We sell controllers and magnet mounts for home reef and planted tanks of about 100 to 350 litres, but no pump of our own to go with them.
We want a submerged aquarium wave maker that sends a broad, gentle sheet of water across the tank.

1. Flow of 7,500 L/h at full power. The sheet is at least 140 mm wide in total and leaves at a mean 0.8 to 1.6 m/s: slower does not cross the tank, faster scours the sand.
2. The keeper aims the left and right halves of the sheet separately, by hand: up and down through a full turn, and sideways by at least 20 degrees each way. Settings must stay put.
3. It runs from our controller, which switches 24 V DC across three wires in turn, senses the rotor from the idle wire and cuts out on a jam. Limit 25 W. The socket has three pins and an M20 x 1.5 thread.
4. Our mount has two sprung clips, each 12 mm wide with centres 78 mm apart, for a round body of 42 to 44 mm. It holds the body's axis 30 mm off the glass. Only the cable exit, which faces away, may stand out further.
5. Overall length at most 380 mm. Mass without cable at most 450 g, because a magnet carries it.
6. Continuous duty in seawater, 2 m deep, IPX8, class III. Wear must never let water reach live parts.
7. No intake opening wider than 8 mm, for the sake of fish.
8. Every one to three months everything that turns comes out for a soak in weak acid. No tools, and no pull above 70 N.
9. 20,000 a year. We mould plastics and rubber, wind coils and weld by ultrasound. We cannot grind ceramics or make magnets, so those are bought.

---

**A sheet, not a jet**

7,500 L/h is 2.08 L/s. At 0.8 to 1.6 m/s that needs 1,300 to 2,600 mm² of outlet. A propeller would give a round jet 41 to 58 mm across. Spreading even 58 mm to 140 mm at 10 degrees a side takes a nozzle about 230 mm long, which would stand far out into a 100 litre tank. A cross-flow drum throws a sheet as wide as itself, so I use drums: water enters through one side of a ring of blades, crosses the middle and leaves through the other side.

The two halves must aim separately, so there are two drums, each in its own cage. The controller follows one rotor on three wires, which rules out a motor for each drum. A single motor could sit at one end, but the far drum would then be driven through the near one. Each outlet also pushes back with 1.04 kg/s x 0.84 m/s = 0.9 N, and with both on one side of the mount those forces would twist it. I put the motor in the middle, with the outlets centred 106.5 mm to either side.

Each mouth is 89.1 x 17.5 mm at the rim. The drum is 26 mm across, and the corner of the outlet duct sweeps a radius of 25.9 mm, so a cage can turn right round within the 30 mm to the glass.

**Keeping water from the windings**

A dry motor needs a shaft seal, and seals wear. I let the rotor run flooded instead. A plastic liner, part of the motor housing, separates it from the stator, and epoxy fills the dry side round the windings and cable joints. The liner is 1.0 mm thick. A thicker one would widen the magnetic gap, which is already 1.95 mm from magnet to teeth.

The stator has six teeth in 50 sheets of coated 0.5 mm electrical steel, with glass-filled nylon insulators. The rotor is a sealed four-pole magnet, 14.5 x 25 mm. Each coil has 105 turns and 2.8 ohm, and current passes through four in series, 11.2 ohm. At 24 V and 1 A, 11.2 W goes to heat and 12.8 W to the shaft, which is 0.08 N m at 1,550 rpm. Stalled, it draws 24 / 11.2 = 2.1 A, about twice the running current, so the torque doubles to about 0.16 N m. The drive must bear that on one jammed drum; the stress in flat, insert and boot is still to be worked out. A stack twice as long would waste less, but adds about 85 g of steel and 28 g of magnet, which breaks the mass limit.

Steel shafts would rust, so the shaft is bought zirconia, 3.92 mm, in acetal bushings reamed to 4.0 mm. The water lubricates them. Each bushing sits in an EPDM pad so that it can line up. The left one is in a holder that plugs the liner, gripped by an O-ring. The keeper pushes the rotor against it and both come out. The liner's mouth has a 20 degree lead-in, because the ring is 17.06 mm across and the bore only 16.4 mm.

Bushings wear, and the magnet runs only 0.6 mm from the liner at its narrow end. So behind each motor bushing's pad a bought ceramic ring, 4.4 mm in the bore, sits against a lip round the shaft, and the pad grips its short neck. The shaft can move 0.24 mm in the ring and the ring less than 0.1 mm in its seat, at most 0.34 mm in all, and then ceramic runs on ceramic. On the left the holder can shift another 0.11 mm in the liner, which makes 0.45 mm, still less than 0.6 mm. The lip leaves room to push ring, pad and worn bushing out.

**Blades that can be moulded**

One row of blades for the whole drum would be about 90 mm long. With 0.5 degrees of draft a side, a 1.65 mm root would shrink to 0.1 mm at the tip. Two rows with 44 mm blades keep 0.88 mm. So each drum is a drive disc, an inner row and an outer row, twelve blades each, with the tips welded into 1 mm pockets in the next disc. All three are PBT-GF30: stiff in thin blades, little swelling in water, and one plastic for the weld. Both drums turn the same way, so left and right are mirror images and need their own moulds.

A drum hung from the motor shaft alone would droop on its coupling. A ceramic stub moulded into the outer disc therefore runs in a bushing in the end cap. At the motor end a flat on the shaft turns an acetal insert, which turns the drum through a lobed rubber boot. The boot takes up misalignment and starting shock, and the drum pulls off by hand.

**Hands in the tank**

Each cage is an ABS moulding whose sleeve turns in a socket at the motor's end. A rubber collar stretched over that end has a lip that grips the sleeve, and a bead on the sleeve sits behind the lip. Friction holds the angle, and a firm pull brings the cage off. The mount's clips close on the collars, which are moulded 42.6 mm across and stretch to about 43.5 mm.

Water enters through eleven slots in the cage and ten in a separate grille. The grille is separate so that its slots and the cage's can each be drawn straight. Its top rail is the tongue that parts intake from outlet.

Seven vanes steer each outlet sideways. A bar joins them, so one finger moves all seven, and the bar's ends meet the outlet walls at 25 degrees. A small O-ring squeezed behind the first vane holds the setting.

The end cap snaps on. A closed bead 0.3 mm high on a 15 mm radius would stretch the whole ring by 2%, close to the yield of ABS. Three short lugs let the skirt flex between them instead.

**Making and assembling**

At 20,000 a year every plastic and rubber piece earns its own mould, and the laminations a progressive die. Housing and cover part along the axis, because the collars' grooves would lock them on a straight pull. Magnet, ceramics, O-rings and the cable with plug and ferrite are bought.

Stack the laminations between their insulators, wind the coils, and lower the stator onto three posts in the housing. Fit the strain relief, solder the cable, pour the resin and weld the cover on. Fit the right-hand ceramic ring, pad and bushing, then the rotor, then the holder with its own. Stretch on the collars and push on the welded drums. In each cage go the link, friction ring and vanes, then the grille is welded in and traps the vanes' front pins. Cages and caps go on last.

**Against the brief**

- Flow, 7,500 L/h: missed as drawn, by estimate, and my main doubt. A rough estimate gives about 5,750 L/h, with more scatter than the shortfall. The drums must grow, into the 47 mm of length and about 4 mm towards the glass that are free, and the motor's stack must lengthen too: by the fan laws, 1.30 times the flow from drums 1.26 times as long takes a third more torque (1.30² / 1.26), and the present windings would turn about 20 W into heat. Sizes and speed within 25 W have to be worked out and tried, and both changes add mass.
- Sheet width: met, 178 mm over both mouths and 160 mm between the vanes, against 140 mm.
- Speed at 7,500 L/h: 0.84 m/s through the area that vanes and bar leave free, but 0.67 m/s over the whole mouth, so missed there. Less flow lowers both. The mouth must shrink from 17.5 to 13.0 mm deep for 0.9 m/s (2.08 L/s / 0.9 m/s / 178 mm), or further with longer drums, which may cost flow.
- Aim: full turn met. The vanes swing 25 degrees, but they are shorter than their spacing, so the angle of the water itself is to be tested. So is the grip of collar and friction ring.
- Controller: 24 W at the working point as drawn, by calculation, to be checked again with the new drums and motor. A stall would draw about 51 W until the controller cuts out: over the limit, so the buyer must say if it bears 2.1 A that long. Sensing on the idle wire is to be tried. The plug has three pins and an M20 x 1.5 nut, as the socket needs.
- Mount and glass: met as drawn, about 43.5 mm across under the clips (42 to 44 allowed) and 25.9 mm swept (30 allowed). The clips lie 33 to 45 mm from the middle and the collars' rims end at 30 mm, so a motor over 6 mm longer needs new collars. The cable exit stands further out, as allowed.
- Length: met, 333 mm of 380 mm as drawn. Drums 1.26 times as long would fill the rest and leave the longer motor none, so their shares must be worked out.
- Mass: about 340 g as drawn, by estimate. That leaves 110 g for the larger drums and longer motor, to be weighed.
- Water and live parts: no moving seal guards them, but a bushing worn by about 0.5 mm would let the magnet rub the liner, so bushings must be changed before that. As a keeper may forget, the ceramic ring at each end of the liner catches the shaft after about 0.2 mm of wear, before the magnet touches. The life of bushings and rings, the winding temperature in continuous duty and IPX8 at 2 m are to be tested. Class III: 24 V is below the 42 V limit of IEC 60335-1, but the controller's supply must also be safety-isolated, which its papers have to show.
- Intake: met, 7.0 mm at the widest, where 8 mm is allowed.
- Cleaning: no tools. I estimate 50 to 60 N to pull a cap, with the other hand on the cage, and about 26 N for a cage, both to be tested. So is the push that frees the bearing holder, past its O-ring and the collar's lip. The magnet's epoxy seal is to be tested in seawater and weak acid.

Two weak spots remain. Blade draft opens the gap at the tongue from 1.9 mm at the root to 2.3 mm at the tip, and some water leaks back there, so the new grille's tongue must sit closer. The rotor's end float is 0.6 mm as drawn, but moulding scatter may spread it from 0.3 to 0.9 mm; a tolerance sum for the new motor must show that it never binds.

The model below still has the old drums, motor, mouths and tongues. All four changes hold up its release.

design.py (build123d, millimetres) builds the pieces and their assembly, and ends with product, the parts list, where each made piece names the folder of its shop programs. Its other words: bodies: what moves as one, the first standing still; joins: how the copies of a body hold; joints: a tree, each at 0 in the pose drawn; stops: copies that meet at the end of a range; loops: pins that close a linkage; cables: drawn only; order: each copy with the way it comes from, and how far; show: about six seconds of the product at work; stands: false if it is held, hung or bolted down; mounted: what a wall, door or bench holds; in_place: wound, tied or threaded where it sits; yearly: how many are made in a year; spec: the ratings, loads, sizes and flows of such a product.

FILE: design.py
"""Cross-flow aquarium wave maker: a potted 24 V wet-rotor motor between two caged drum impellers."""
from functools import cache
from math import cos, radians, sin, tan

from build123d import *

# The round pieces, cages, grilles and vanes have their Z along the shaft. A station is a distance from the middle of the motor.

DRAFT = 0.5
SLOPE = tan(radians(DRAFT))
BOSS_TURN, CAGE_TURN = 40, 20  # lean of the cable boss and of the outlets

# Motor housing and cover
SHELL_R, SHOULDER, WALL = 21, 27, 2
FLOOR = SHOULDER - WALL
ROOM_R, COVER_R = 18.7, 19.6  # stator room and the cover's seat
SPIGOT_R, SPIGOT_L, GROOVE_R, GROOVE_W, SOCKET_R = 19, 17, 18.2, 3, 16.72  # under the collars
LINER_R, LINER_WALL, NOSE_R = 8.2, 1, 7  # wet bore of the rotor
LEAD_IN_L, LEAD_IN_ANGLE, LEAD_IN_EDGE = 1.4, 20, 0.5  # at the liner's mouth, for the holder's O-ring (ISO 3601-2)
BOSS_AT, BOSS_W, BOSS_L, BOSS_TOP = -11.5, 18, 19, 28
WELL_W, WELL_L, LEDGE = 14.4, 15.4, 0.7
RELIEF_D, RELIEF_H, RELIEF_BASE, CABLE_D = 11.4, 9.5, 3, 5.5
RELIEF_BORE, RELIEF_SQUEEZE, SKIRT_L, JACKET_IN = 4.8, 0.2, 2.6, 3.5  # skirt and cable jacket lie in the resin
ON_BOSS = Plane.ZX.offset(BOSS_TOP).location * Pos(BOSS_AT, 0, 0)

# Collars
RIM_R, RIM_W, COLLAR_R, COLLAR_L, COLLAR_EDGE = 21.75, 2.5, 21.3, 23.5, 2.8
FLUTES, FLUTE_R, FLUTE_DEEP = 20, 8, 0.4
STRETCH, LIP_GRIP, LIP_W = 0.5, 0.8, 3.8
AXIS_H = RIM_R

# Stator: six teeth, star-connected
STATOR_R, STATOR_BORE, SHEET, SHEETS, TEETH = 18.6, 18.4, 0.5, 50, 6
STACK = SHEET * SHEETS
SLOT = [(10.2, -3.55), (15, -6.35), (16.4, -1.8), (16.4, 1.8), (15, 6.35), (10.2, 3.55)]
SLOT_CORNER, SLOT_MOUTH, KEY_AT, KEY_D, KEYS = 0.5, 2.2, 18.8, 2.4, 3
TOOTH_W, SLEEVE, GUARD_H = 4, 1.1, 4
COIL_AT, COIL_DEEP, COIL_BUILD = 11.4, 2.8, 2.9
TOOTH_ANGLES = [(k + 0.5) * 360 / TEETH for k in range(TEETH)]

# Rotor and bearings
BORE, SHAFT_D, SHAFT_END, FLAT_L, FLAT_AT = 4, 3.92, 54, 8, 1.4
MAGNET_D, WASHER_D, WASHER_T = 14.5, 9, 1
BUSH_D, BUSH_L, FLANGE_D, FLANGE_T, WATER_W, WATER_R, END_FLOAT = 8, 7.5, 11, 1.5, 1.2, 2.7, 0.6
PAD_R, PAD_L, PAD_LIP, PAD_SQUEEZE = 5.5, 7.3, 1.7, 0.2
HOLDER_R, HOLDER_T, GLAND_AT, GLAND_W, HOLDER_RING, HOLDER_CORD = 16.4, 2, -2.5, 2.1, 14, 1.5
BUSH_AT = STACK / 2 + WASHER_T + END_FLOAT / 2
LINER_END = BUSH_AT + FLANGE_T + PAD_LIP
# Ceramic rings behind the pads catch the shaft before a worn bushing lets the magnet touch the liner
CATCH_BORE, CATCH_D, CATCH_T, CATCH_NECK, CATCH_LIP_R = 4.4, 10.8, 1.5, 1.1, 4.5
CATCH_AT = LINER_END + PAD_L - PAD_SQUEEZE
CATCH_END = CATCH_AT + CATCH_T

# Impellers
IMPELLER_R, DISC_T, BLADES, ROW_PITCH, DRIVE_AT = 13, 3, 12, 46, 56
BLADE_IN, BLADE_OUT, BLADE_ROOT, POCKET = (8.8, 0), (11.9, 2.2), 1.65, 1  # forward-curved
BLADE_L = ROW_PITCH - DISC_T + POCKET
HUB_L, BOOT_T, BOOT_SQUEEZE = 10, 1.5, 0.2  # lobed coupling
STUB_L, STUB_IN, STUB_HUB_D, STUB_HUB_H, NOTCH_AT, NOTCH_L = 17, -3, 7.5, 2, 3, 2
OUTER_AT = DRIVE_AT + 2 * ROW_PITCH

# Cages: Y is the way the water leaves, Z = 0 the middle of the outlet
CAGE_R, CAGE_IN, CAGE_AT, SEAM = 16.6, 29.2, 106.5, 157
CAGE_BORE_R, BEAD_R, END_BORE_R = 15.25, 17.3, 13.5
OUTLET_L, OUTLET_TOP, BACK, VOLUTE_R, OUTLET_WALL, TONGUE = 92, 18.4, 18.4, 13, 1.6, -0.5
PANEL_L, PANEL_PLAY, SILL, RAIL_R = 94, 0.5, 2.4, 18
LOW_SLOTS, LOW_PITCH, LOW_W, LOW_TOP, LOW_EDGE = 11, 8.6, 6.5, -4.4, -7.5
GRILLE_R, TONGUE_R, RAIL_EDGE, RAIL_FOOT = 17.1, 14.8, -6.4, -9
GRILLE_SLOTS, GRILLE_PITCH, GRILLE_W, GRILLE_LOW, GRILLE_HIGH = 10, 8.9, 6.9, 4, 14.5

# Outlet vanes
VANES, VANE_PITCH, VANE_T, PIVOT_H, SWING = 7, 12.2, 1.3, 16.55, 25
VANE_DEEP = 7
EYE_D, PIN_D, PIN_L, CRANK, LINK_T, LINK_H = 1.9, 1.75, 2, 4.5, 2, 3.8
# An O-ring behind the first vane, where the end wall stiffens the outlet, keeps the setting
FRICTION_BORE, FRICTION_CORD, FRICTION_GAP = 1.8, 1, 0.75
LINK_BACK = BACK - OUTLET_WALL - 0.05
VANE_FAR = BACK - OUTLET_WALL + PIVOT_H * SLOPE - FRICTION_GAP
VANE_PLACES = [(k - VANES // 2) * VANE_PITCH for k in range(VANES)]

# End caps
CAP_R, CAP_L, CAP_EDGE, CAP_WALL = 16.7, 9.5, 4.5, 1.7
SNAP_R, SNAP_L, BARB, BARB_W = 15, 4.2, 0.3, 1.5
LUGS, LUG_ARC, BARB_RAMP, CAP_BORE_R = 3, 15, 0.7, 15.2
END_BUSH_AT = SEAM - PAD_LIP - FLANGE_T  # 0.8 mm clear of the impeller's hub

PLUG_AT, PLUG_WAY, PLUG_L, PLUG_R, RING_AT = (-85, 264), 20, 57, 9.1, 13
PLUG_NOSE_R, RING_BORE, RING_CORD, PLUG_GRIPS, PLUG_FLEX = 7.5, 14, 1.8, (27, 31, 35), (44.5, 48.5, 52.5)
PINS, PINS_AT = 3, 2.8
NUT_AT, NUT_WAY, NUT_L, NUT_R, NUT_RIBS = (-20, 276), -4, 19, 13, 6
FERRITE_AT, FERRITE_WAY, FERRITE_L, FERRITE_R = (4, 280), -38, 50, 10.8
TIE_AT, TIE_WAY = (-43, 177), -20


def turned(outline):
    """A solid of revolution about Z from its (r, z) outline."""
    with BuildPart() as body:
        with BuildSketch(Plane.XZ):
            Polygon(*outline, align=None)
        revolve(axis=Axis.Z)
    return body.part


def drafted(length, width, height):
    """A block on the XY plane that narrows upward by the draft."""
    with BuildPart() as block:
        with BuildSketch():
            Rectangle(length, width)
        extrude(amount=height, taper=DRAFT)
    return block.part


def spigot(way, at):
    """Outline of a motor end, from its shoulder round to the floor of its socket."""
    steps = [(GROOVE_R, 0.1), (GROOVE_R, GROOVE_W), (SPIGOT_R, GROOVE_W + 0.2), (SPIGOT_R, SPIGOT_L - 1),
             (SPIGOT_R - 0.6, SPIGOT_L), (SOCKET_R + SPIGOT_L * SLOPE, SPIGOT_L), (SOCKET_R, 0)]
    return [(r, at + way * z) for r, z in steps]


def stator_room():
    """The dry room between shell and liner."""
    root, tip = LINER_R + LINER_WALL, LINER_END + 1.5
    return turned([(root, -FLOOR), (ROOM_R, -FLOOR), (ROOM_R + 2 * FLOOR * SLOPE, FLOOR), (NOSE_R, FLOOR),
                   (NOSE_R + 0.1, tip), (root - (tip + FLOOR) * SLOPE, tip)])


def cable_well(top=BOSS_TOP):
    """The way through the boss, with a ledge for the strain relief."""
    with BuildPart() as well:
        with BuildSketch(Plane.ZX.offset(BOSS_TOP - RELIEF_BASE)):
            with Locations((BOSS_AT, 0)):
                Rectangle(WELL_L - 2 * LEDGE, WELL_W - 2 * LEDGE)
        extrude(amount=-9, taper=1)
        if top > BOSS_TOP - RELIEF_BASE:
            with BuildSketch(Plane.ZX.offset(BOSS_TOP - RELIEF_BASE)):
                with Locations((BOSS_AT, 0)):
                    RectangleRounded(WELL_L, WELL_W, 1)
            extrude(amount=RELIEF_BASE)
    return well.part


def boss_roll():
    """The rounded rib along the front of the cable boss."""
    with BuildPart() as roll:
        with BuildSketch(Plane.ZX.offset(BOSS_TOP - 0.8)):
            with Locations((BOSS_AT, 1 - BOSS_W / 2)):
                Rectangle(BOSS_L - 1, 4.6)
        extrude(amount=-10, taper=-1)
        fillet(roll.edges().filter_by(Axis.Z).group_by(Axis.Y)[-1], 2)
    return roll.part


@cache
def make_housing():
    throat = LINER_R - LEAD_IN_L * SLOPE
    mouth = throat + LEAD_IN_L * tan(radians(LEAD_IN_ANGLE))
    with BuildPart() as housing:
        with BuildSketch(Plane.XZ) as section:
            Polygon((SHELL_R, SHOULDER), (SHELL_R, 0.1 - SHOULDER), *spigot(-1, -SHOULDER), (mouth, -SHOULDER), (throat, LEAD_IN_L - SHOULDER),
                    (LINER_R - (SHOULDER + LINER_END) * SLOPE, LINER_END), (PAD_R + 0.1, LINER_END), (PAD_R - 0.05, CATCH_END),
                    (CATCH_LIP_R + 0.05, CATCH_END), (CATCH_LIP_R, SHOULDER), align=None)
            fillet(section.vertices().sort_by_distance((throat, -SHOULDER, 0))[:2], LEAD_IN_EDGE)
        revolve(axis=Axis.Z)
        with BuildSketch(Plane.ZX.offset(BOSS_TOP)):
            with Locations((BOSS_AT, 0)):
                RectangleRounded(BOSS_L, BOSS_W, 1)
        extrude(amount=-11, taper=-1)
        fillet(housing.edges().group_by(Axis.Y)[-1], 0.6)
        add(boss_roll())
        add(stator_room(), mode=Mode.SUBTRACT)
        add(cable_well(), mode=Mode.SUBTRACT)
        with BuildSketch(Plane.XY.offset(FLOOR)):
            Circle(COVER_R)
            Circle(NOSE_R, mode=Mode.SUBTRACT)
        extrude(amount=WALL, mode=Mode.SUBTRACT)
        # Three posts carry the stack and key it
        with PolarLocations(KEY_AT, KEYS, TOOTH_ANGLES[0]):
            add(turned([(0, -FLOOR), (1.8, -FLOOR), (1.65, -STACK / 2), (KEY_D / 2 - 0.1, -STACK / 2),
                        (KEY_D / 2 - 0.35, STACK / 2), (0, STACK / 2)]))
    return housing.part


def make_cover():
    """Closes the stator room and carries the right cage."""
    return turned([(NOSE_R + 0.15, 0), (COVER_R - 0.05, 0), (COVER_R - 0.05, WALL - 0.05), *spigot(1, WALL), (NOSE_R + 0.15, WALL)])


def make_collar():
    """A soft sleeve: its bead sits in the motor's groove, and its lip grips the cage behind the cage's bead."""
    bead, bore, lip, lip_at = GROOVE_R - STRETCH, SPIGOT_R - STRETCH, CAGE_R - LIP_GRIP, COLLAR_L - LIP_W
    with BuildPart() as collar:
        with BuildSketch(Plane.XZ) as section:
            Polygon((bead, 0), (RIM_R, 0), (RIM_R, RIM_W), (COLLAR_R, RIM_W + 0.5), (COLLAR_R, COLLAR_L), (lip + 1.9, COLLAR_L),
                    (lip, COLLAR_L - LIP_W / 2), (lip, lip_at + 0.5), (lip + 1.2, lip_at), (bore, lip_at), (bore, GROOVE_W + 0.1),
                    (bead, GROOVE_W - 0.2), align=None)
            fillet(section.vertices().group_by(Axis.Y)[-1].sort_by(Axis.X)[-1], COLLAR_EDGE)
        revolve(axis=Axis.Z)
        with BuildSketch(Plane.XY.offset(RIM_W + 1)):
            with PolarLocations(COLLAR_R + FLUTE_R - FLUTE_DEEP, FLUTES, 180 / FLUTES):
                Circle(FLUTE_R)
        extrude(amount=COLLAR_L, mode=Mode.SUBTRACT)
    return collar.part


@cache
def make_strain_relief():
    """Stretched on the cable and squeezed in the boss; a barbed skirt anchors it in the resin."""
    foot = -RELIEF_BASE - SKIRT_L
    with BuildPart() as relief:
        with BuildSketch():
            RectangleRounded(WELL_L + 2 * RELIEF_SQUEEZE, WELL_W + 2 * RELIEF_SQUEEZE, 1.2)
        extrude(amount=-RELIEF_BASE)
        with BuildSketch():
            Circle(RELIEF_D / 2)
        extrude(amount=RELIEF_H, taper=DRAFT)
        fillet(relief.edges().sort_by(Axis.Z)[-1], 0.8)
        Hole(RELIEF_BORE / 2)
        add(turned([(3.9, -RELIEF_BASE), (5.1, -RELIEF_BASE), (5.1, foot + 1.4), (5.8, foot + 1.2), (5.8, foot), (4, foot)]))
    return relief.part


def slot_face(inset=0):
    with BuildSketch() as slot:
        Polygon(*SLOT, align=None)
        if inset:
            offset(amount=-inset, kind=Kind.INTERSECTION)
        fillet(slot.vertices(), SLOT_CORNER)
    return slot.sketch


def make_lamination(thickness=SHEET):
    """Stamped from strip that is sold with its insulating coat."""
    with BuildPart() as sheet:
        with BuildSketch():
            Circle(STATOR_R)
            Circle(STATOR_BORE / 2, mode=Mode.SUBTRACT)
            with PolarLocations(0, TEETH):
                add(slot_face(), mode=Mode.SUBTRACT)
            with PolarLocations(SLOT[0][0], TEETH):
                Rectangle(4, SLOT_MOUTH, mode=Mode.SUBTRACT)
            with PolarLocations(KEY_AT, KEYS, TOOTH_ANGLES[0]):
                Circle(KEY_D / 2, mode=Mode.SUBTRACT)
        extrude(amount=thickness)
    return sheet.part


@cache
def make_insulator():
    """An end plate with guards for the coil heads and a sleeve in each slot."""
    inner, outer, deep = STATOR_BORE / 2 + 0.1, STATOR_R - 1.8, STACK / 2 - 0.1
    with BuildPart() as insulator:
        add(turned([(inner, 0), (outer, 0), (outer - 0.05, GUARD_H), (outer - 1, GUARD_H), (outer - 1.05, SLEEVE),
                    (inner + 1.25, SLEEVE), (inner + 1.2, GUARD_H), (inner + 0.05, GUARD_H)]))
        with PolarLocations(0, TEETH):
            add(extrude(slot_face(0.03), -deep, taper=DRAFT, mode=Mode.PRIVATE))
            add(extrude(slot_face(SLEEVE), -deep, taper=-DRAFT, mode=Mode.PRIVATE), mode=Mode.SUBTRACT)
            add(extrude(slot_face(SLEEVE), GUARD_H, mode=Mode.PRIVATE), mode=Mode.SUBTRACT)
        with BuildSketch():
            with PolarLocations(SLOT[0][0], TEETH):
                Rectangle(4, SLOT_MOUTH)
        extrude(amount=deep, both=True, taper=-DRAFT, mode=Mode.SUBTRACT)
    return insulator.part


@cache
def make_coil():
    """105 turns of 0.25 mm wire, 2.8 ohm; by calculation 0.08 N m at 1,550 rpm, 24 V and 1 A."""
    wide, long = TOOTH_W + 2 * SLEEVE, STACK + 2 * SLEEVE
    with BuildPart() as coil:
        with BuildSketch(Plane.YZ.offset(COIL_AT)):
            RectangleRounded(wide + 2 * COIL_BUILD, long + 2 * COIL_BUILD, COIL_BUILD)
            Rectangle(wide, long, mode=Mode.SUBTRACT)
        extrude(amount=COIL_DEEP)
    return coil.part


def make_potting():
    """Resin fills what the stator leaves of its room."""
    with BuildPart() as resin:
        add(stator_room())
        add(cable_well(BOSS_TOP - RELIEF_BASE))
        add(make_housing(), mode=Mode.SUBTRACT)
        add(ON_BOSS * make_strain_relief(), mode=Mode.SUBTRACT)
        with Locations((0, 0, -STACK / 2)):
            add(make_lamination(STACK), mode=Mode.SUBTRACT)
        with Locations(Pos(0, 0, STACK / 2), Rot(0, 180, 0) * Pos(0, 0, STACK / 2)):
            add(make_insulator(), mode=Mode.SUBTRACT)
        with PolarLocations(0, TEETH, TOOTH_ANGLES[0]):
            add(make_coil(), mode=Mode.SUBTRACT)
    return resin.solids().sort_by(SortBy.VOLUME)[-1]


def make_ring(outside, length):
    """Rotor magnet and thrust washers, bonded on the shaft."""
    return turned([(BORE / 2, 0), (outside / 2, 0), (outside / 2, length), (BORE / 2, length)])


def make_catch_ring():
    """Its neck sits in the end of the pad's bore, behind the bushing."""
    bore, neck, r = CATCH_BORE / 2, BUSH_D / 2, CATCH_D / 2
    return turned([(bore, -CATCH_NECK), (neck - 0.3, -CATCH_NECK), (neck, 0.3 - CATCH_NECK), (neck, 0), (r, 0), (r, CATCH_T), (bore, CATCH_T)])


def make_shaft():
    with BuildPart() as shaft:
        Cylinder(SHAFT_D / 2, 2 * SHAFT_END)
        with Locations(*[(0, FLAT_AT + 1, side * SHAFT_END) for side in (1, -1)]):
            Box(BORE, 2, 2 * FLAT_L, mode=Mode.SUBTRACT)
    return shaft.part


def make_stub():
    """The plastic locks into its notch."""
    with BuildPart() as stub:
        add(turned([(0, 0), (SHAFT_D / 2, 0), (SHAFT_D / 2, STUB_L - 0.3), (SHAFT_D / 2 - 0.3, STUB_L), (0, STUB_L)]))
        with Locations((0, FLAT_AT + 1, NOTCH_AT)):
            Box(BORE, 2, NOTCH_L, mode=Mode.SUBTRACT)
    return stub.part


def make_bushing(bore=BORE):
    """The flange takes the end thrust; two grooves wet bore and flange, and flood the rotor."""
    r, end = BUSH_D / 2, FLANGE_T + BUSH_L
    with BuildPart() as bushing:
        add(turned([(bore / 2, 0), (FLANGE_D / 2, 0), (FLANGE_D / 2, FLANGE_T), (r, FLANGE_T), (r - 0.1, end - 0.5), (r - 0.4, end), (bore / 2, end)]))
        with Locations(Pos(0, 0, end) * Rot(0, 180, 0)):
            add(drafted(WATER_W, 2 * WATER_R, end), mode=Mode.SUBTRACT)
        Box(WATER_W - 0.2, 2 * FLANGE_D, 1, mode=Mode.SUBTRACT)
    return bushing.part


def make_bearing_holder():
    """Plugs the liner, gripped by an O-ring; the shaft pushes it out for cleaning."""
    nose, plug, gland = LINER_END - SHOULDER, LINER_R - 0.1, HOLDER_RING / 2 + 0.03
    near, far = GLAND_AT + GLAND_W / 2, GLAND_AT - GLAND_W / 2
    return turned([(CATCH_LIP_R, HOLDER_T), (HOLDER_R, HOLDER_T), (HOLDER_R - 0.05, 0), (plug, 0), (plug - 0.02, near), (gland, near),
                   (gland, far), (plug - 0.04, far), (plug - 0.14, nose + 0.5), (plug - 0.5, nose), (PAD_R + 0.1, nose),
                   (PAD_R - 0.05, CATCH_END - SHOULDER), (CATCH_LIP_R + 0.05, CATCH_END - SHOULDER)])


def blade_ring(thickness):
    with BuildLine() as camber:
        TangentArc(BLADE_IN, BLADE_OUT, tangent=(1, 0))
    with BuildSketch() as ring:
        with PolarLocations(0, BLADES):
            SlotArc(camber.wire(), thickness)
    return ring.sketch


def blade_pockets():
    """Where the tips of the next row are welded into a disc; drawn as welded, without the ridges that melt"""
    with BuildPart() as pockets:
        with BuildSketch(Plane.XY.offset(DISC_T)):
            add(blade_ring(BLADE_ROOT - 2 * BLADE_L * SLOPE + 0.1))
        extrude(amount=-POCKET)
    return pockets.part


def lobes(grow):
    """The four-lobed section that drive insert, boot and hub share."""
    with BuildSketch() as section:
        Circle(3.4 + grow)
        with PolarLocations(0, 2, 45, 180):
            SlotOverall(10 + 2 * grow, 2.4 + 2 * grow)
    return section.sketch


def handed(piece, side):
    return piece if side > 0 else mirror(piece, Plane.YZ)


def make_inner_row(side=1):
    with BuildPart() as row:
        with BuildSketch():
            Circle(IMPELLER_R)
        extrude(amount=DISC_T)
        extrude(blade_ring(BLADE_ROOT), -BLADE_L, taper=DRAFT)
        add(blade_pockets(), mode=Mode.SUBTRACT)
    return handed(row.part, side)


def make_outer_row(side=1):
    hub, top = STUB_HUB_D / 2, DISC_T + STUB_HUB_H
    with BuildPart() as row:
        add(turned([(0, STUB_IN - 2), (hub - 0.1, STUB_IN - 2), (hub, 0), (IMPELLER_R, 0), (IMPELLER_R, DISC_T), (hub, DISC_T),
                    (hub - 0.1, top), (0, top)]))
        extrude(blade_ring(BLADE_ROOT), -BLADE_L, taper=DRAFT)
        with Locations((0, 0, STUB_IN)):
            add(make_stub(), mode=Mode.SUBTRACT)
    return handed(row.part, side)


def make_drive_disc(side=1):
    with BuildPart() as disc:
        with BuildSketch():
            Circle(IMPELLER_R)
        extrude(amount=DISC_T)
        extrude(lobes(2 * BOOT_T + 0.2), -HUB_L, taper=DRAFT)
        extrude(lobes(BOOT_T - 0.1), -HUB_L, taper=-DRAFT, mode=Mode.SUBTRACT)
        add(blade_pockets(), mode=Mode.SUBTRACT)
    return handed(disc.part, side)


def make_boot():
    with BuildPart() as boot:
        extrude(lobes(BOOT_T + BOOT_SQUEEZE / 2), HUB_L)
        extrude(lobes(-BOOT_SQUEEZE / 2), HUB_L - BOOT_T, mode=Mode.SUBTRACT)
    return boot.part


def make_drive_insert():
    """Slides on the shaft's flat up to its shoulder; the capped cage keeps the impeller on."""
    with BuildPart() as insert:
        extrude(lobes(0), HUB_L - BOOT_T, taper=DRAFT)
        with BuildSketch():
            Circle(BORE / 2 + 0.05)
            with Locations((0, FLAT_AT + 1.1)):
                Rectangle(BORE, 2, mode=Mode.SUBTRACT)
        extrude(amount=HUB_L, mode=Mode.SUBTRACT)
    return insert.part


def cage_bore(grow=0):
    start, step, end = CAGE_IN - CAGE_AT, SEAM - CAGE_AT - 1.5, SEAM - CAGE_AT + SNAP_L
    return turned([(0, start), (CAGE_BORE_R + grow, start), (CAGE_BORE_R + grow - (step - start) * SLOPE, step),
                   (END_BORE_R + 0.1, step), (END_BORE_R, end), (0, end)])

def volute(inset):
    """The outlet duct, whose back wall curls under the impeller: its outside, or inset, its inside."""
    radius, back = VOLUTE_R - inset, BACK - inset
    front = TONGUE - 2 - inset
    with BuildPart() as duct:
        with BuildSketch(Plane.ZX):
            with Locations((0, (back + front) / 2)):
                Rectangle(OUTLET_L - 2 * inset, back - front)
        outline = duct.pending_faces[0]
        extrude(amount=OUTLET_TOP, taper=-DRAFT if inset else DRAFT)
        extrude(outline, -radius, taper=DRAFT)
        fillet(duct.edges().filter_by(Axis.Z).group_by(Axis.Y)[0].sort_by(Axis.X)[-1], radius - 0.5)
    return duct.part


def pivot_holes(start, length):
    with BuildPart() as holes:
        with BuildSketch(Plane.YZ.offset(start)):
            with Locations(*[(PIVOT_H, z) for z in VANE_PLACES]):
                Circle(EYE_D / 2)
        extrude(amount=length)
    return holes.part

def make_cage(side=1):
    start, bead, seam = CAGE_IN - CAGE_AT, SHOULDER + SPIGOT_L + 0.1 - CAGE_AT, SEAM - CAGE_AT
    groove = SNAP_R - BARB - 0.05
    with BuildPart() as cage:
        add(turned([(0, start), (CAGE_R - 0.3, start), (CAGE_R, start + 1), (CAGE_R, bead - 0.1), (BEAD_R, bead), (BEAD_R, bead + 0.8),
                    (CAGE_R, bead + 2.8), (CAGE_R, seam - 0.3), (groove, seam), (groove, seam + BARB_W), (SNAP_R, seam + BARB_W),
                    (SNAP_R - 0.04, seam + SNAP_L - 1.2), (groove - 0.1, seam + SNAP_L), (0, seam + SNAP_L)]))
        add(volute(0))
        # Rail under the grille
        with BuildSketch(Plane.XY.offset(-PANEL_L / 2)):
            with Locations((-(RAIL_R + TONGUE_R) / 2, 0)):
                RectangleRounded(RAIL_R - TONGUE_R, 2 * SILL, 0.8)
        extrude(amount=PANEL_L)
        add(cage_bore(), mode=Mode.SUBTRACT)
        add(volute(OUTLET_WALL), mode=Mode.SUBTRACT)
        # Window for the grille
        with BuildSketch(Plane.ZX.offset(SILL)):
            with Locations((0, TONGUE - 0.1 - RAIL_R / 2)):
                Rectangle(PANEL_L + PANEL_PLAY, RAIL_R)
        extrude(amount=OUTLET_TOP, taper=-DRAFT, mode=Mode.SUBTRACT)
        # Lower row of intake slots
        with Locations(Plane.ZX.offset(-CAGE_R)), Locations((0, LOW_EDGE - CAGE_R / 2)), GridLocations(LOW_PITCH, 0, LOW_SLOTS, 1):
            add(drafted(LOW_W + 0.1, CAGE_R, CAGE_R + LOW_TOP), mode=Mode.SUBTRACT)
        add(pivot_holes(LINK_BACK, 2 * OUTLET_WALL), mode=Mode.SUBTRACT)
    return handed(cage.part, side)


def make_grille():
    """The upper intake. Its top rail is the tongue that parts intake from outlet, and it bears the vanes' front pins."""
    with BuildPart() as grille:
        with BuildSketch() as section:
            Circle(GRILLE_R)
            Polygon((TONGUE, OUTLET_TOP), (RAIL_EDGE, OUTLET_TOP - 0.1), (RAIL_FOOT, GRILLE_HIGH - 0.4), (TONGUE, GRILLE_HIGH - 0.4), align=None)
            fillet(section.vertices().sort_by(Axis.Y)[-2], 1)
            Circle(TONGUE_R, mode=Mode.SUBTRACT)
        extrude(amount=PANEL_L, both=True)
        with BuildSketch(Plane.YZ.offset(TONGUE)):
            with Locations((SILL - 0.13, 0)):
                Rectangle(OUTLET_TOP, PANEL_L, align=(Align.MIN, Align.CENTER))
        extrude(amount=-GRILLE_R, taper=DRAFT, mode=Mode.INTERSECT)
        with BuildSketch(Plane.YZ.offset(TONGUE)):
            with Locations(((GRILLE_LOW + GRILLE_HIGH) / 2, 0)), GridLocations(0, GRILLE_PITCH, 1, GRILLE_SLOTS):
                Rectangle(GRILLE_HIGH - GRILLE_LOW, GRILLE_W - 0.2)
        extrude(amount=-GRILLE_R, taper=-DRAFT, mode=Mode.SUBTRACT)
        add(pivot_holes(TONGUE, -PIN_L - 0.3), mode=Mode.SUBTRACT)
    return grille.part


def make_vane():
    """Swings about X; the lower pin works the link."""
    near, notch, top = TONGUE, LINK_BACK - LINK_T - 0.15, OUTLET_TOP - PIVOT_H - 0.1
    with BuildPart() as vane:
        with BuildSketch():
            Polygon((near, top), (near, -VANE_DEEP), (notch, -VANE_DEEP), (notch, -top), (VANE_FAR, -top), (VANE_FAR, top), align=None)
            with Locations((0, -PIVOT_H)):
                Circle(TONGUE_R, mode=Mode.SUBTRACT)
        extrude(amount=VANE_T / 2, both=True)
        with Locations((near + 1, 0)):
            Cylinder(1.3, 2, rotation=(0, 90, 0))
        with Locations((VANE_FAR - 0.75, 0)):
            Cylinder(top - 0.15, 1.5, rotation=(0, 90, 0))
        for start, stop, y in ((near, near - PIN_L, 0), (VANE_FAR, BACK + 0.2, 0), (notch - 2, LINK_BACK - 0.1, -CRANK)):
            with BuildSketch(Plane.YZ.offset(start)):
                with Locations((y, 0)):
                    Circle(PIN_D / 2)
            extrude(amount=stop - start)
    return vane.part


def make_link():
    """Joins the seven vanes; its ends meet the outlet's end walls at full swing."""
    reach = OUTLET_L / 2 - OUTLET_WALL + (PIVOT_H - CRANK) * SLOPE - CRANK * sin(radians(SWING))
    with BuildPart() as link:
        with BuildSketch():
            RectangleRounded(2 * reach, LINK_H, 1)
            with GridLocations(VANE_PITCH, 0, VANES, 1):
                Circle(EYE_D / 2, mode=Mode.SUBTRACT)
        extrude(amount=LINK_T)
    return link.part


def cap_lug():
    """A land that centres the cap on the cage, and a barb with a ramp on either side."""
    tip, top = SNAP_R - BARB, CAP_L - CAP_WALL - 1
    with BuildPart() as lug:
        with BuildSketch(Plane.XZ):
            Polygon((SNAP_R, 0), (CAP_BORE_R + 0.5, 0), (CAP_BORE_R + 0.5, top), (SNAP_R - 0.1, top), (SNAP_R, BARB_W),
                    (tip, BARB_W - BARB_RAMP), (tip, BARB_RAMP - 0.1), align=None)
        revolve(axis=Axis.Z, revolution_arc=LUG_ARC)
    return lug.part


def make_cap():
    """The skirt springs between its three lugs, so the cap goes on and comes off by hand."""
    floor = CAP_L - CAP_WALL
    with BuildPart() as cap:
        with BuildSketch(Plane.XZ) as section:
            Polygon((CAP_BORE_R, 0), (CAP_R, 0), (CAP_R - 0.15, CAP_L), (0, CAP_L), (0, floor), (PAD_R - 0.05, floor), (PAD_R + 0.1, 0),
                    (PAD_R + 1.3, 0), (PAD_R + 1.45, floor), (CAP_BORE_R - 0.12, floor), align=None)
            fillet(section.vertices().group_by(Axis.Y)[-1].sort_by(Axis.X)[-1], CAP_EDGE)
            fillet(section.vertices().filter_by_position(Axis.Y, floor - 0.1, floor + 0.1).sort_by(Axis.X)[-1], CAP_EDGE - CAP_WALL)
        revolve(axis=Axis.Z)
        with PolarLocations(0, LUGS, -LUG_ARC / 2):
            add(cap_lug())
    return cap.part


def make_pad():
    """Squeezed between a bushing and its seat: it grips both, and lets the bushing line up with the shaft."""
    bore, r = BUSH_D / 2 - PAD_SQUEEZE, PAD_R + PAD_SQUEEZE
    return turned([(bore, -PAD_LIP), (r + 1.2, -PAD_LIP), (r + 1.2, 0), (r, 0), (r, PAD_L - 1), (r - 0.6, PAD_L), (bore, PAD_L)])


def make_plug():
    """Three-pin waterproof plug for an M20 socket."""
    nose, seat, ring = PLUG_NOSE_R, RING_BORE / 2, RING_CORD / 2
    with BuildPart() as plug:
        add(turned([(0, 10), (nose - 1.5, 10), (nose - 1.5, 0), (nose - 0.4, 0), (nose, 0.4), (nose, RING_AT - ring), (seat, RING_AT - ring),
                    (seat, RING_AT + ring), (PLUG_R - 0.5, RING_AT + ring), (PLUG_R, 14.5), (PLUG_R, 17), (8.2, 18), (7.4, 42), (6.4, 43),
                    (5.4, PLUG_L - 0.6), (4.8, PLUG_L), (0, PLUG_L)]))
        with Locations(*[(0, 0, z) for z in PLUG_GRIPS]):
            Torus(8.3, 1.1, mode=Mode.SUBTRACT)
        with Locations(*[(0, 0, z) for z in PLUG_FLEX]):
            add(turned([(4.2, -0.7), (nose, -0.7), (nose, 0.7), (4.2, 0.7)]), mode=Mode.SUBTRACT)
        # A spine bridges the grooves of the flexible tail
        with Locations((0, 0, PLUG_FLEX[1])):
            Box(1.6, 11.2, PLUG_FLEX[2] - PLUG_FLEX[0] + 2)
        with Locations((0, 0, 6)), PolarLocations(PINS_AT, PINS):
            Cylinder(0.75, 8)
    return plug.part


def make_o_ring(bore, cord):
    with BuildPart() as ring:
        Torus((bore + cord) / 2, cord / 2)
    return ring.part


def make_plug_nut():
    """M20 x 1.5 union nut, loose on the cable; it screws to the controller's socket."""
    body = NUT_R - 1
    with BuildPart() as nut:
        add(turned([(10, 0), (body, 0), (body, NUT_L), (8.4, NUT_L), (8.4, NUT_L - 2), (10, NUT_L - 2)]))
        fillet(nut.edges().group_by(Axis.Z)[-1].sort_by(SortBy.LENGTH)[-1], 1.5)
        with PolarLocations(body - 0.4, NUT_RIBS):
            add(turned([(0, 0), (1.4, 0), (1.4, NUT_L - 5.5), (0.6, NUT_L - 4.5), (0, NUT_L - 4.5)]))
    return nut.part


def make_ferrite():
    with BuildPart() as ferrite:
        add(turned([(0, 0), (5.5, 0), (6, 3), (FERRITE_R, 3), (FERRITE_R, FERRITE_L - 4), (6, FERRITE_L - 4), (5.5, FERRITE_L), (0, FERRITE_L)]))
        fillet(ferrite.edges().filter_by(GeomType.CIRCLE).sort_by(SortBy.RADIUS)[-2:], 2.5)
    return ferrite.part


def at(station, turn=0):
    """A place on the pump's axis, leant back by turn."""
    return Pos(0, 0, AXIS_H) * Plane.YZ.location * Rot(0, 0, -turn) * Pos(0, 0, station)


def end(side, station, turn=0):
    """The same on the right (1) or left (-1), with Z outward."""
    return at(side * station, turn) * Rot(0, 90 - 90 * side, 0)


def lying(place, radius, way):
    return Pos(*place, radius) * Rot(0, 0, way) * Plane.YZ.location


def point(place, *local):
    return [round(v, 2) for v in (place * Pos(*local)).position]


def heading(place, *local):
    return [round(v, 4) for v in (place * Pos(*local)).position - place.position]


SIDES = {1: "right", -1: "left"}
MOTOR = at(0, BOSS_TURN)
RELIEF = MOTOR * ON_BOSS
OUTLET = {side: at(side * CAGE_AT, CAGE_TURN) for side in SIDES}
PLUG, NUT, FERRITE = lying(PLUG_AT, PLUG_R, PLUG_WAY), lying(NUT_AT, NUT_R, NUT_WAY), lying(FERRITE_AT, FERRITE_R, FERRITE_WAY)
TIE = lying(TIE_AT, 2 * CABLE_D, TIE_WAY)

if __name__ == "__main__":
    lamination, insulator, coil, bushing = make_lamination(), make_insulator(), make_coil(), make_bushing()
    collar, washer, boot, insert, stub = make_collar(), make_ring(WASHER_D, WASHER_T), make_boot(), make_drive_insert(), make_stub()
    grille, vane, link, cap, pad = make_grille(), make_vane(), make_link(), make_cap(), make_pad()
    friction, catch = make_o_ring(FRICTION_BORE, FRICTION_CORD), make_catch_ring()
    assembly = Compound(children=[
        MOTOR * make_housing(),  # Motor housing-1
        at(FLOOR) * make_cover(),  # Motor cover-1
        *[at(k * SHEET - STACK / 2, BOSS_TURN) * lamination for k in range(SHEETS)],  # Stator lamination
        *[end(side, STACK / 2, BOSS_TURN) * insulator for side in SIDES],  # Stator insulator
        *[MOTOR * Rot(0, 0, angle) * coil for angle in TOOTH_ANGLES],  # Coil
        MOTOR * make_potting(),  # Potting-1
        RELIEF * make_strain_relief(),  # Strain relief-1
        end(-1, SHOULDER) * make_bearing_holder(),  # Bearing holder-1
        end(-1, SHOULDER + GLAND_AT) * make_o_ring(HOLDER_RING, HOLDER_CORD),  # Holder ring-1
        *[end(side, station) * bushing for station in (BUSH_AT, END_BUSH_AT) for side in SIDES],  # Bushing
        *[end(side, SHOULDER) * collar for side in SIDES],  # Collar
        at(0) * make_shaft(),  # Shaft-1
        at(-STACK / 2) * make_ring(MAGNET_D, STACK),  # Rotor magnet-1
        *[end(side, STACK / 2) * washer for side in SIDES],  # Thrust washer
        *[end(side, DRIVE_AT - HUB_L) * insert for side in SIDES],  # Drive insert
        *[end(side, DRIVE_AT - HUB_L) * boot for side in SIDES],  # Coupling boot
        end(1, DRIVE_AT) * make_drive_disc(1),  # Drive disc right-1
        end(-1, DRIVE_AT) * make_drive_disc(-1),  # Drive disc left-1
        end(1, DRIVE_AT + ROW_PITCH) * make_inner_row(1),  # Inner blade row right-1
        end(-1, DRIVE_AT + ROW_PITCH) * make_inner_row(-1),  # Inner blade row left-1
        end(1, OUTER_AT) * make_outer_row(1),  # Outer blade row right-1
        end(-1, OUTER_AT) * make_outer_row(-1),  # Outer blade row left-1
        *[end(side, OUTER_AT + STUB_IN) * stub for side in SIDES],  # Stub shaft
        end(1, CAGE_AT, CAGE_TURN) * make_cage(1),  # Cage right-1
        end(-1, CAGE_AT, CAGE_TURN) * make_cage(-1),  # Cage left-1
        *[OUTLET[side] * grille for side in SIDES],  # Grille
        *[OUTLET[side] * Pos(0, PIVOT_H, z) * vane for side in SIDES for z in VANE_PLACES],  # Vane
        *[OUTLET[side] * Pos(LINK_BACK, PIVOT_H - CRANK, 0) * Rot(0, -90, 0) * link for side in SIDES],  # Vane link
        *[OUTLET[side] * Pos(VANE_FAR + FRICTION_GAP / 2, PIVOT_H, VANE_PLACES[0]) * Rot(0, 90, 0) * friction for side in SIDES],  # Friction ring
        *[end(side, SEAM) * cap for side in SIDES],  # End cap
        *[end(side, station) * pad for station in (LINER_END, SEAM) for side in SIDES],  # Bushing pad
        *[end(side, CATCH_AT) * catch for side in SIDES],  # Catch ring
        PLUG * make_plug(),  # Plug-1
        PLUG * Pos(0, 0, RING_AT) * make_o_ring(RING_BORE, RING_CORD),  # Seal ring-1
        NUT * Rot(0, 0, 30) * make_plug_nut(),  # Plug nut-1
        FERRITE * make_ferrite(),  # Ferrite-1
    ])


def run(d, finish, stops):
    """A cable through points; each takes its direction from its neighbours unless it brings its own."""
    points = [Vector(stop[0] if len(stop) == 2 else stop) for stop in stops]
    ways = [(points[min(k + 1, len(points) - 1)] - p).normalized() + (p - points[max(k - 1, 0)]).normalized() if 0 < k < len(points) - 1
            else points[min(k + 1, len(points) - 1)] - points[max(k - 1, 0)] for k, p in enumerate(points)]
    return {"d": d, "finish": finish,
            "through": [["motor", list(p), list(stop[1] if len(stop) == 2 else way.normalized())] for stop, p, way in zip(stops, points, ways)]}


def along(place, z, way=1, x=0, y=0):
    return point(place, x, y, z), heading(place, 0, 0, way)


def tied(across, level, way):
    """One of the nine strands under the twist tie."""
    return along(TIE, 0, way, across * CABLE_D, level * CABLE_D)


LEAD = [along(RELIEF, -RELIEF_BASE - JACKET_IN), along(RELIEF, RELIEF_H), (-14, 29, 59), (-26, 41, 62), (-44, 52, 58), (-64, 57, 46), (-82, 69, 38),
        (-102, 103, 32), (-109, 140, 28), (-94, 164, 26), (-69, 174, 23),
        tied(0, 1, 1), (-19, 184, 18), (9, 201, 17), (40, 200, 14), (59, 193, 10), (50, 179, 9), (19, 176, 9), (-12, 177, 12),
        tied(1, 1, -1), (-75, 203, 19), (-106, 219, 23), (-129, 223, 24), (-127, 200, 22), (-107, 182, 19), (-74, 177, 16),
        tied(0, 0, 1), (-8, 167, 17), (24, 162, 19), (50, 151, 21), (53, 128, 22), (37, 113, 22), (11, 123, 20), (-15, 148, 17),
        tied(-1, 1, -1), (-77, 190, 14), (-108, 212, 16), (-127, 220, 17), (-122, 204, 15), (-98, 187, 13), (-72, 181, 10),
        tied(0, -1, 1), (-9, 168, 10), (24, 158, 12), (48, 140, 14), (54, 113, 14), (44, 95, 14), (23, 101, 14), (-8, 135, 12),
        tied(-1, 0, -1), (-72, 170, 8), (-99, 173, 8), (-119, 190, 9), (-124, 219, 9), (-111, 231, 10), (-76, 209, 12),
        tied(1, 0, 1), (-15, 176, 4), (22, 166, 3), (52, 148, 3), (61, 123, 3), (52, 102, 3), (31, 102, 3), (-3, 133, 3),
        tied(-1, -1, -1), (-75, 178, 3), (-100, 185, 3), (-119, 203, 3), (-119, 224, 3), (-96, 221, 4), (-71, 204, 5),
        tied(1, -1, 1), (-19, 166, 3), (4, 158, 3), (28, 169, 3), (48, 190, 3), (59, 213, 4), (57, 235, 7),
        along(FERRITE, FERRITE_L, -1)]
TAIL = [along(FERRITE, 0, -1), (-16, 282, 12), along(PLUG, PLUG_L, -1)]
TWIST = [point(TIE, 10.5 * cos(radians(a)), 10.3 * sin(radians(a)), a / 200 - 2) for a in range(150, 871, 45)]


def on_coil(k, x, y, z):
    return point(MOTOR * Rot(0, 0, TOOTH_ANGLES[k]), x, y, z)


def round_coils(radius, z, first, last):
    """Points of a wire that runs round the coil heads."""
    steps = max(abs(last - first) // 30, 1)
    return [point(MOTOR * Rot(0, 0, first + (last - first) * k / steps), radius, 0, z) for k in range(steps + 1)]


# Each core feeds two opposite coils in series; the three pairs meet in a star point
HEAD, COIL_MID = STACK / 2 + SLEEVE + COIL_BUILD, COIL_AT + COIL_DEEP / 2
STAR = point(MOTOR, 0, -COIL_MID, -HEAD - 6)
WINDING = [wire for k, angle in enumerate(TOOTH_ANGLES[:3]) for wire in (
    run(1.4, ("brown", "black", "grey")[k] + " rubber",
        [along(RELIEF, -RELIEF_BASE - JACKET_IN, -1, 0, 1.5 * (1 - k)), point(MOTOR, 2 * (1 - k), 19.8, -14), point(MOTOR, 3 * (1 - k), 17.4, -17.5),
         point(MOTOR, 7 * (1 - k), 13.5, -HEAD - 3), on_coil(k, COIL_MID, 0, -HEAD)]),
    run(0.3, "copper", [on_coil(k, COIL_MID, 2, HEAD), *round_coils(COIL_MID, HEAD + 1.5 + k, int(angle) + 30, int(angle) + 150),
                        on_coil(k + 3, COIL_MID, -2, HEAD)]),
    run(0.3, "copper", [on_coil(k + 3, COIL_MID, 0, -HEAD), on_coil(k + 3, COIL_MID, 0, -HEAD - 3), STAR]))]


def impeller(side):
    """Copies of one impeller, from the stub shaft to the drive insert."""
    hand, n = SIDES[side], 1 + (side < 0)
    return [f"Stub shaft-{n}", f"Outer blade row {hand}-1", f"Inner blade row {hand}-1", f"Drive disc {hand}-1", f"Coupling boot-{n}", f"Drive insert-{n}"]


def vanes(side):
    return [f"Vane-{k + 1 + VANES * (side < 0)}" for k in range(VANES)]


def put(copy, way, travel):
    return {"put": [copy], "from": way, "travel": travel}


def side_of(side):
    """Bodies, joins, joints and steps of assembly of one half of the pump."""
    hand, n, out, inward = SIDES[side], 1 + (side < 0), [side, 0, 0], [-side, 0, 0]
    stub, outer, inner, disc, boot, insert = impeller(side)
    cage, grille, link, cap = f"Cage {hand}-1", f"Grille-{n}", f"Vane link-{n}", f"End cap-{n}"
    pad, bushing, collar = f"Bushing pad-{n + 2}", f"Bushing-{n + 2}", f"Collar-{n}"
    pin, front = heading(OUTLET[side], 1, 0, 0), heading(OUTLET[side], -1, 0, 0)
    names = [f"{hand} vane {k + 1}" for k in range(VANES)]
    pivots, cranks = ([point(OUTLET[side], LINK_BACK - LINK_T / 2, y, z) for z in VANE_PLACES] for y in (PIVOT_H, PIVOT_H - CRANK))
    lead, ring = names[0], f"Friction ring-{n}"
    return {
        "bodies": {f"{hand} cage": [cage, grille, cap, pad, bushing], f"{hand} link": [link],
                   **{name: [v, ring] if name == lead else [v] for name, v in zip(names, vanes(side))}},
        "joins": [[stub, outer, "overmould"], [outer, inner, "weld"], [inner, disc, "weld"], [boot, disc, "press"], [insert, boot, "press"],
                  [f"Bushing-{n}", f"Bushing pad-{n}", "press"], [f"Catch ring-{n}", f"Bushing pad-{n}", "press"],
                  [f"Thrust washer-{n}", "Shaft-1", "glue"], [grille, cage, "weld"], [cap, cage, "snap"],
                  [pad, cap, "press"], [bushing, pad, "press"], [collar, "Motor cover-1" if side > 0 else "Motor housing-1", "snap"]],
        "joints": [{"name": f"{hand} aim", "type": "hinge", "on": "motor", "moves": f"{hand} cage", "at": point(OUTLET[side], 0, 0, 0),
                    "axis": [1, 0, 0], "holds_by": [collar, cage]},
                   *[{"name": name, "type": "hinge", "on": f"{hand} cage", "moves": name, "at": pivot, "axis": pin,
                      **({"range": [-SWING, SWING], "holds_by": [ring, cage]} if name == lead else {})} for name, pivot in zip(names, pivots)],
                   {"name": f"{hand} link", "type": "hinge", "on": lead, "moves": f"{hand} link", "at": cranks[0], "axis": pin}],
        "loops": [{"between": [f"{hand} link", name], "at": crank, "axis": pin} for name, crank in zip(names, cranks) if name != lead],
        "stops": [{"joint": lead, "at": angle, "between": [link, cage]} for angle in (-SWING, SWING)],
        "order": [put(collar, out, 30),
                  {"group": f"{hand} impeller", "steps": [{"put": [stub]}, put(outer, inward, 15), *[put(c, inward, 15) for c in (inner, disc, boot, insert)]]},
                  put(f"@{hand} impeller", out, 30),
                  {"group": f"{hand} cage", "steps": [{"put": [cage]}, put(link, heading(OUTLET[side], 0, 1, 0), 15), put(ring, front, 40),
                                                      {"put": vanes(side), "from": front, "travel": 40}, put(grille, front, 25)]},
                  put(f"@{hand} cage", out, 140),
                  {"group": f"{hand} cap", "steps": [{"put": [cap]}, put(pad, inward, 15), put(bushing, inward, 15)]},
                  put(f"@{hand} cap", out, 20)],
    }


def made(folder, material, finish):
    return {"folder": folder, "material": material, "finish": finish}


RIGHT, LEFT = side_of(1), side_of(-1)
LAMINATIONS, COILS = [f"Stator lamination-{k + 1}" for k in range(SHEETS)], [f"Coil-{k + 1}" for k in range(TEETH)]

STATOR = ["Stator insulator-2", *LAMINATIONS, "Stator insulator-1"]
ROTOR = ["Shaft-1", "Rotor magnet-1", "Thrust washer-1", "Thrust washer-2"]
BLACK, RED = "#161616 plastic", "#b3121f plastic"
product = {
    "name": "Cross-flow aquarium wave maker",
    "yearly": 20000,

    "pieces": {
        "Motor housing": made("motor_housing", "ABS", BLACK),
        "Motor cover": made("motor_cover", "ABS", BLACK),
        "Stator lamination": made("stator_lamination", "electrical steel M400-50A", "steel"),
        "Stator insulator": made("stator_insulator", "PA6-GF30", "white plastic"),
        "Strain relief": made("strain_relief", "rubber EPDM", "black rubber"),
        "Bearing holder": made("bearing_holder", "ABS", BLACK),
        "Bushing": made("bushing", "acetal (POM)", "white plastic"),
        "Collar": made("collar", "rubber EPDM", "#2e2e30 rubber"),
        "Drive insert": made("drive_insert", "acetal (POM)", "white plastic"),
        "Coupling boot": made("coupling_boot", "rubber EPDM", "black rubber"),
        **{f"{name} {hand}": made(f"{name} {hand}".lower().replace(" ", "_"), material, finish) for hand in SIDES.values()
           for name, material, finish in (("Drive disc", "PBT-GF30", RED), ("Inner blade row", "PBT-GF30", RED),
                                          ("Outer blade row", "PBT-GF30", RED), ("Cage", "ABS", BLACK))},
        "Grille": made("grille", "ABS", BLACK),
        "Vane": made("vane", "acetal (POM)", BLACK),
        "Vane link": made("vane_link", "ABS", BLACK),
        "End cap": made("end_cap", "ABS", BLACK),
        "Bushing pad": made("bushing_pad", "rubber EPDM", "black rubber"),
        "Coil": {"bought": "enamelled copper wire 0.25 mm, 105 turns", "material": "copper", "finish": "copper", "grams": 3.5},
        "Potting": {"bought": "epoxy potting resin, Shore D80", "material": "epoxy", "finish": "black plastic", "grams": 32},
        "Shaft": {"bought": "ground zirconia ceramic shaft 3.92 x 108 with two flats", "material": "ceramic", "finish": "white plastic", "grams": 8},
        "Stub shaft": {"bought": "ground zirconia ceramic pin 3.92 x 17 with a notch", "material": "ceramic", "finish": "white plastic", "grams": 1.3},
        "Thrust washer": {"bought": "ceramic washer 4 x 9 x 1", "material": "ceramic", "finish": "white plastic", "grams": 0.2},
        "Catch ring": {"bought": "ceramic ring 4.4 x 10.8 x 1.5 with a neck 8 x 1.1", "material": "ceramic", "finish": "white plastic", "grams": 0.6},
        "Rotor magnet": {"bought": "four-pole NdFeB ring magnet 14.5 x 4 x 25, epoxy-sealed", "material": "NdFeB", "finish": "dark grey paint", "grams": 28},
        "Plug": {"bought": "three-pin waterproof plug 24 V 3 A, moulded on the cable", "material": "PVC", "finish": BLACK, "grams": 14},
        "Seal ring": {"bought": "ORING 14x1.8", "material": "silicone", "finish": "#e0482e rubber"},
        "Holder ring": {"bought": "ORING 14x1.5", "material": "rubber EPDM", "finish": "black rubber"},
        "Friction ring": {"bought": "ORING 1.8x1", "material": "rubber EPDM", "finish": "black rubber"},
        "Plug nut": {"bought": "union nut M20 of the waterproof plug", "material": "PA6", "finish": BLACK, "grams": 4},
        "Ferrite": {"bought": "ferrite core 17.5 x 28.5 in a PVC sleeve, moulded on the cable", "material": "ferrite", "finish": BLACK, "grams": 35},
    },
    "bodies": {"motor": ["Motor housing-1"], "rotor": [*ROTOR, *impeller(1), *impeller(-1)], **RIGHT["bodies"], **LEFT["bodies"]},
    "joins": [*[[copy, "Potting-1", "glue"] for copy in ("Motor housing-1", *STATOR, *COILS)],
              ["Motor cover-1", "Motor housing-1", "weld"], ["Strain relief-1", "Motor housing-1", "press"],
              ["Bushing pad-1", "Motor housing-1", "press"], ["Bushing pad-2", "Bearing holder-1", "press"],
              ["Holder ring-1", "Bearing holder-1", "press"], ["Holder ring-1", "Motor housing-1", "press"],
              ["Rotor magnet-1", "Shaft-1", "glue"], *RIGHT["joins"], *LEFT["joins"]],
    "joints": [{"name": "spin", "type": "hinge", "on": "motor", "moves": "rotor", "at": [0, 0, AXIS_H], "axis": [1, 0, 0]},
               *RIGHT["joints"], *LEFT["joints"]],
    "loops": RIGHT["loops"] + LEFT["loops"],
    "stops": RIGHT["stops"] + LEFT["stops"],
    "cables": [run(CABLE_D, "black rubber", LEAD), run(CABLE_D, "black rubber", TAIL), run(1.6, "black plastic", TWIST), *WINDING],
    "order": [{"put": ["Motor housing-1"]},
              {"group": "stator", "steps": [{"put": STATOR[:1]}, *[put(copy, [1, 0, 0], 30) for copy in STATOR[1:]], {"put": COILS, "in_place": "wound"}]},
              put("@stator", [1, 0, 0], 50), put("Strain relief-1", heading(RELIEF, 0, 0, 1), 10),
              {"put": ["Potting-1"], "in_place": "poured"}, put("Motor cover-1", [1, 0, 0], 10),
              put("Catch ring-1", [-1, 0, 0], 75), put("Bushing pad-1", [-1, 0, 0], 75), put("Bushing-1", [-1, 0, 0], 75),
              {"group": "rotor", "steps": [{"put": ROTOR[:1]}, put(ROTOR[1], [1, 0, 0], 70), put(ROTOR[2], [1, 0, 0], 45), put(ROTOR[3], [-1, 0, 0], 45)]},
              put("@rotor", [-1, 0, 0], 110),
              {"group": "holder", "steps": [{"put": ["Bearing holder-1"]},
                                            *[put(copy, [1, 0, 0], 15) for copy in ("Holder ring-1", "Catch ring-2", "Bushing pad-2", "Bushing-2")]]},
              put("@holder", [-1, 0, 0], 45),
              *RIGHT["order"], *LEFT["order"],
              put("Ferrite-1", [0, 0, 1], 30), put("Plug nut-1", [0, 0, 1], 30), put("Plug-1", [0, 0, 1], 30),
              put("Seal ring-1", heading(PLUG, 0, 0, -1), 20)],
    "show": [{"move": {"spin": 720}, "seconds": 1.5, "steady": True},
             {"move": {"spin": 1440, "right vane 1": SWING, "left vane 1": -SWING}, "seconds": 1.5, "steady": True},
             {"move": {"spin": 2160, "right aim": 50, "left aim": 50, "right vane 1": -SWING, "left vane 1": SWING}, "seconds": 1.5, "steady": True},
             {"move": {"spin": 2880, "right aim": 0, "left aim": 0, "right vane 1": 0, "left vane 1": 0}, "seconds": 1.5, "steady": True}],
    "stands": False,  # in the tank, a separate magnet mount grips the collars
    "mounted": ["Collar-1", "Collar-2"],
    # Class III: fuse and the cut-outs for a jam or a dry run belong to the adapter and the controller
    "spec": {"volts": 24, "watts": 25, "ip": 68,  # rated IPX8, with no dust figure
             "loads": [{"joint": "spin", "newton_metres": 0.16}],  # stalled at 24 V; it runs at half of this
             "flows": [{"of": "water", "bar": 0.05, "in": point(OUTLET[side], -6, 2, GRILLE_PITCH * 1.5), "out": point(OUTLET[side], 12, 10, VANE_PITCH / 2), "bore": 2}
                       for side in SIDES]},
}
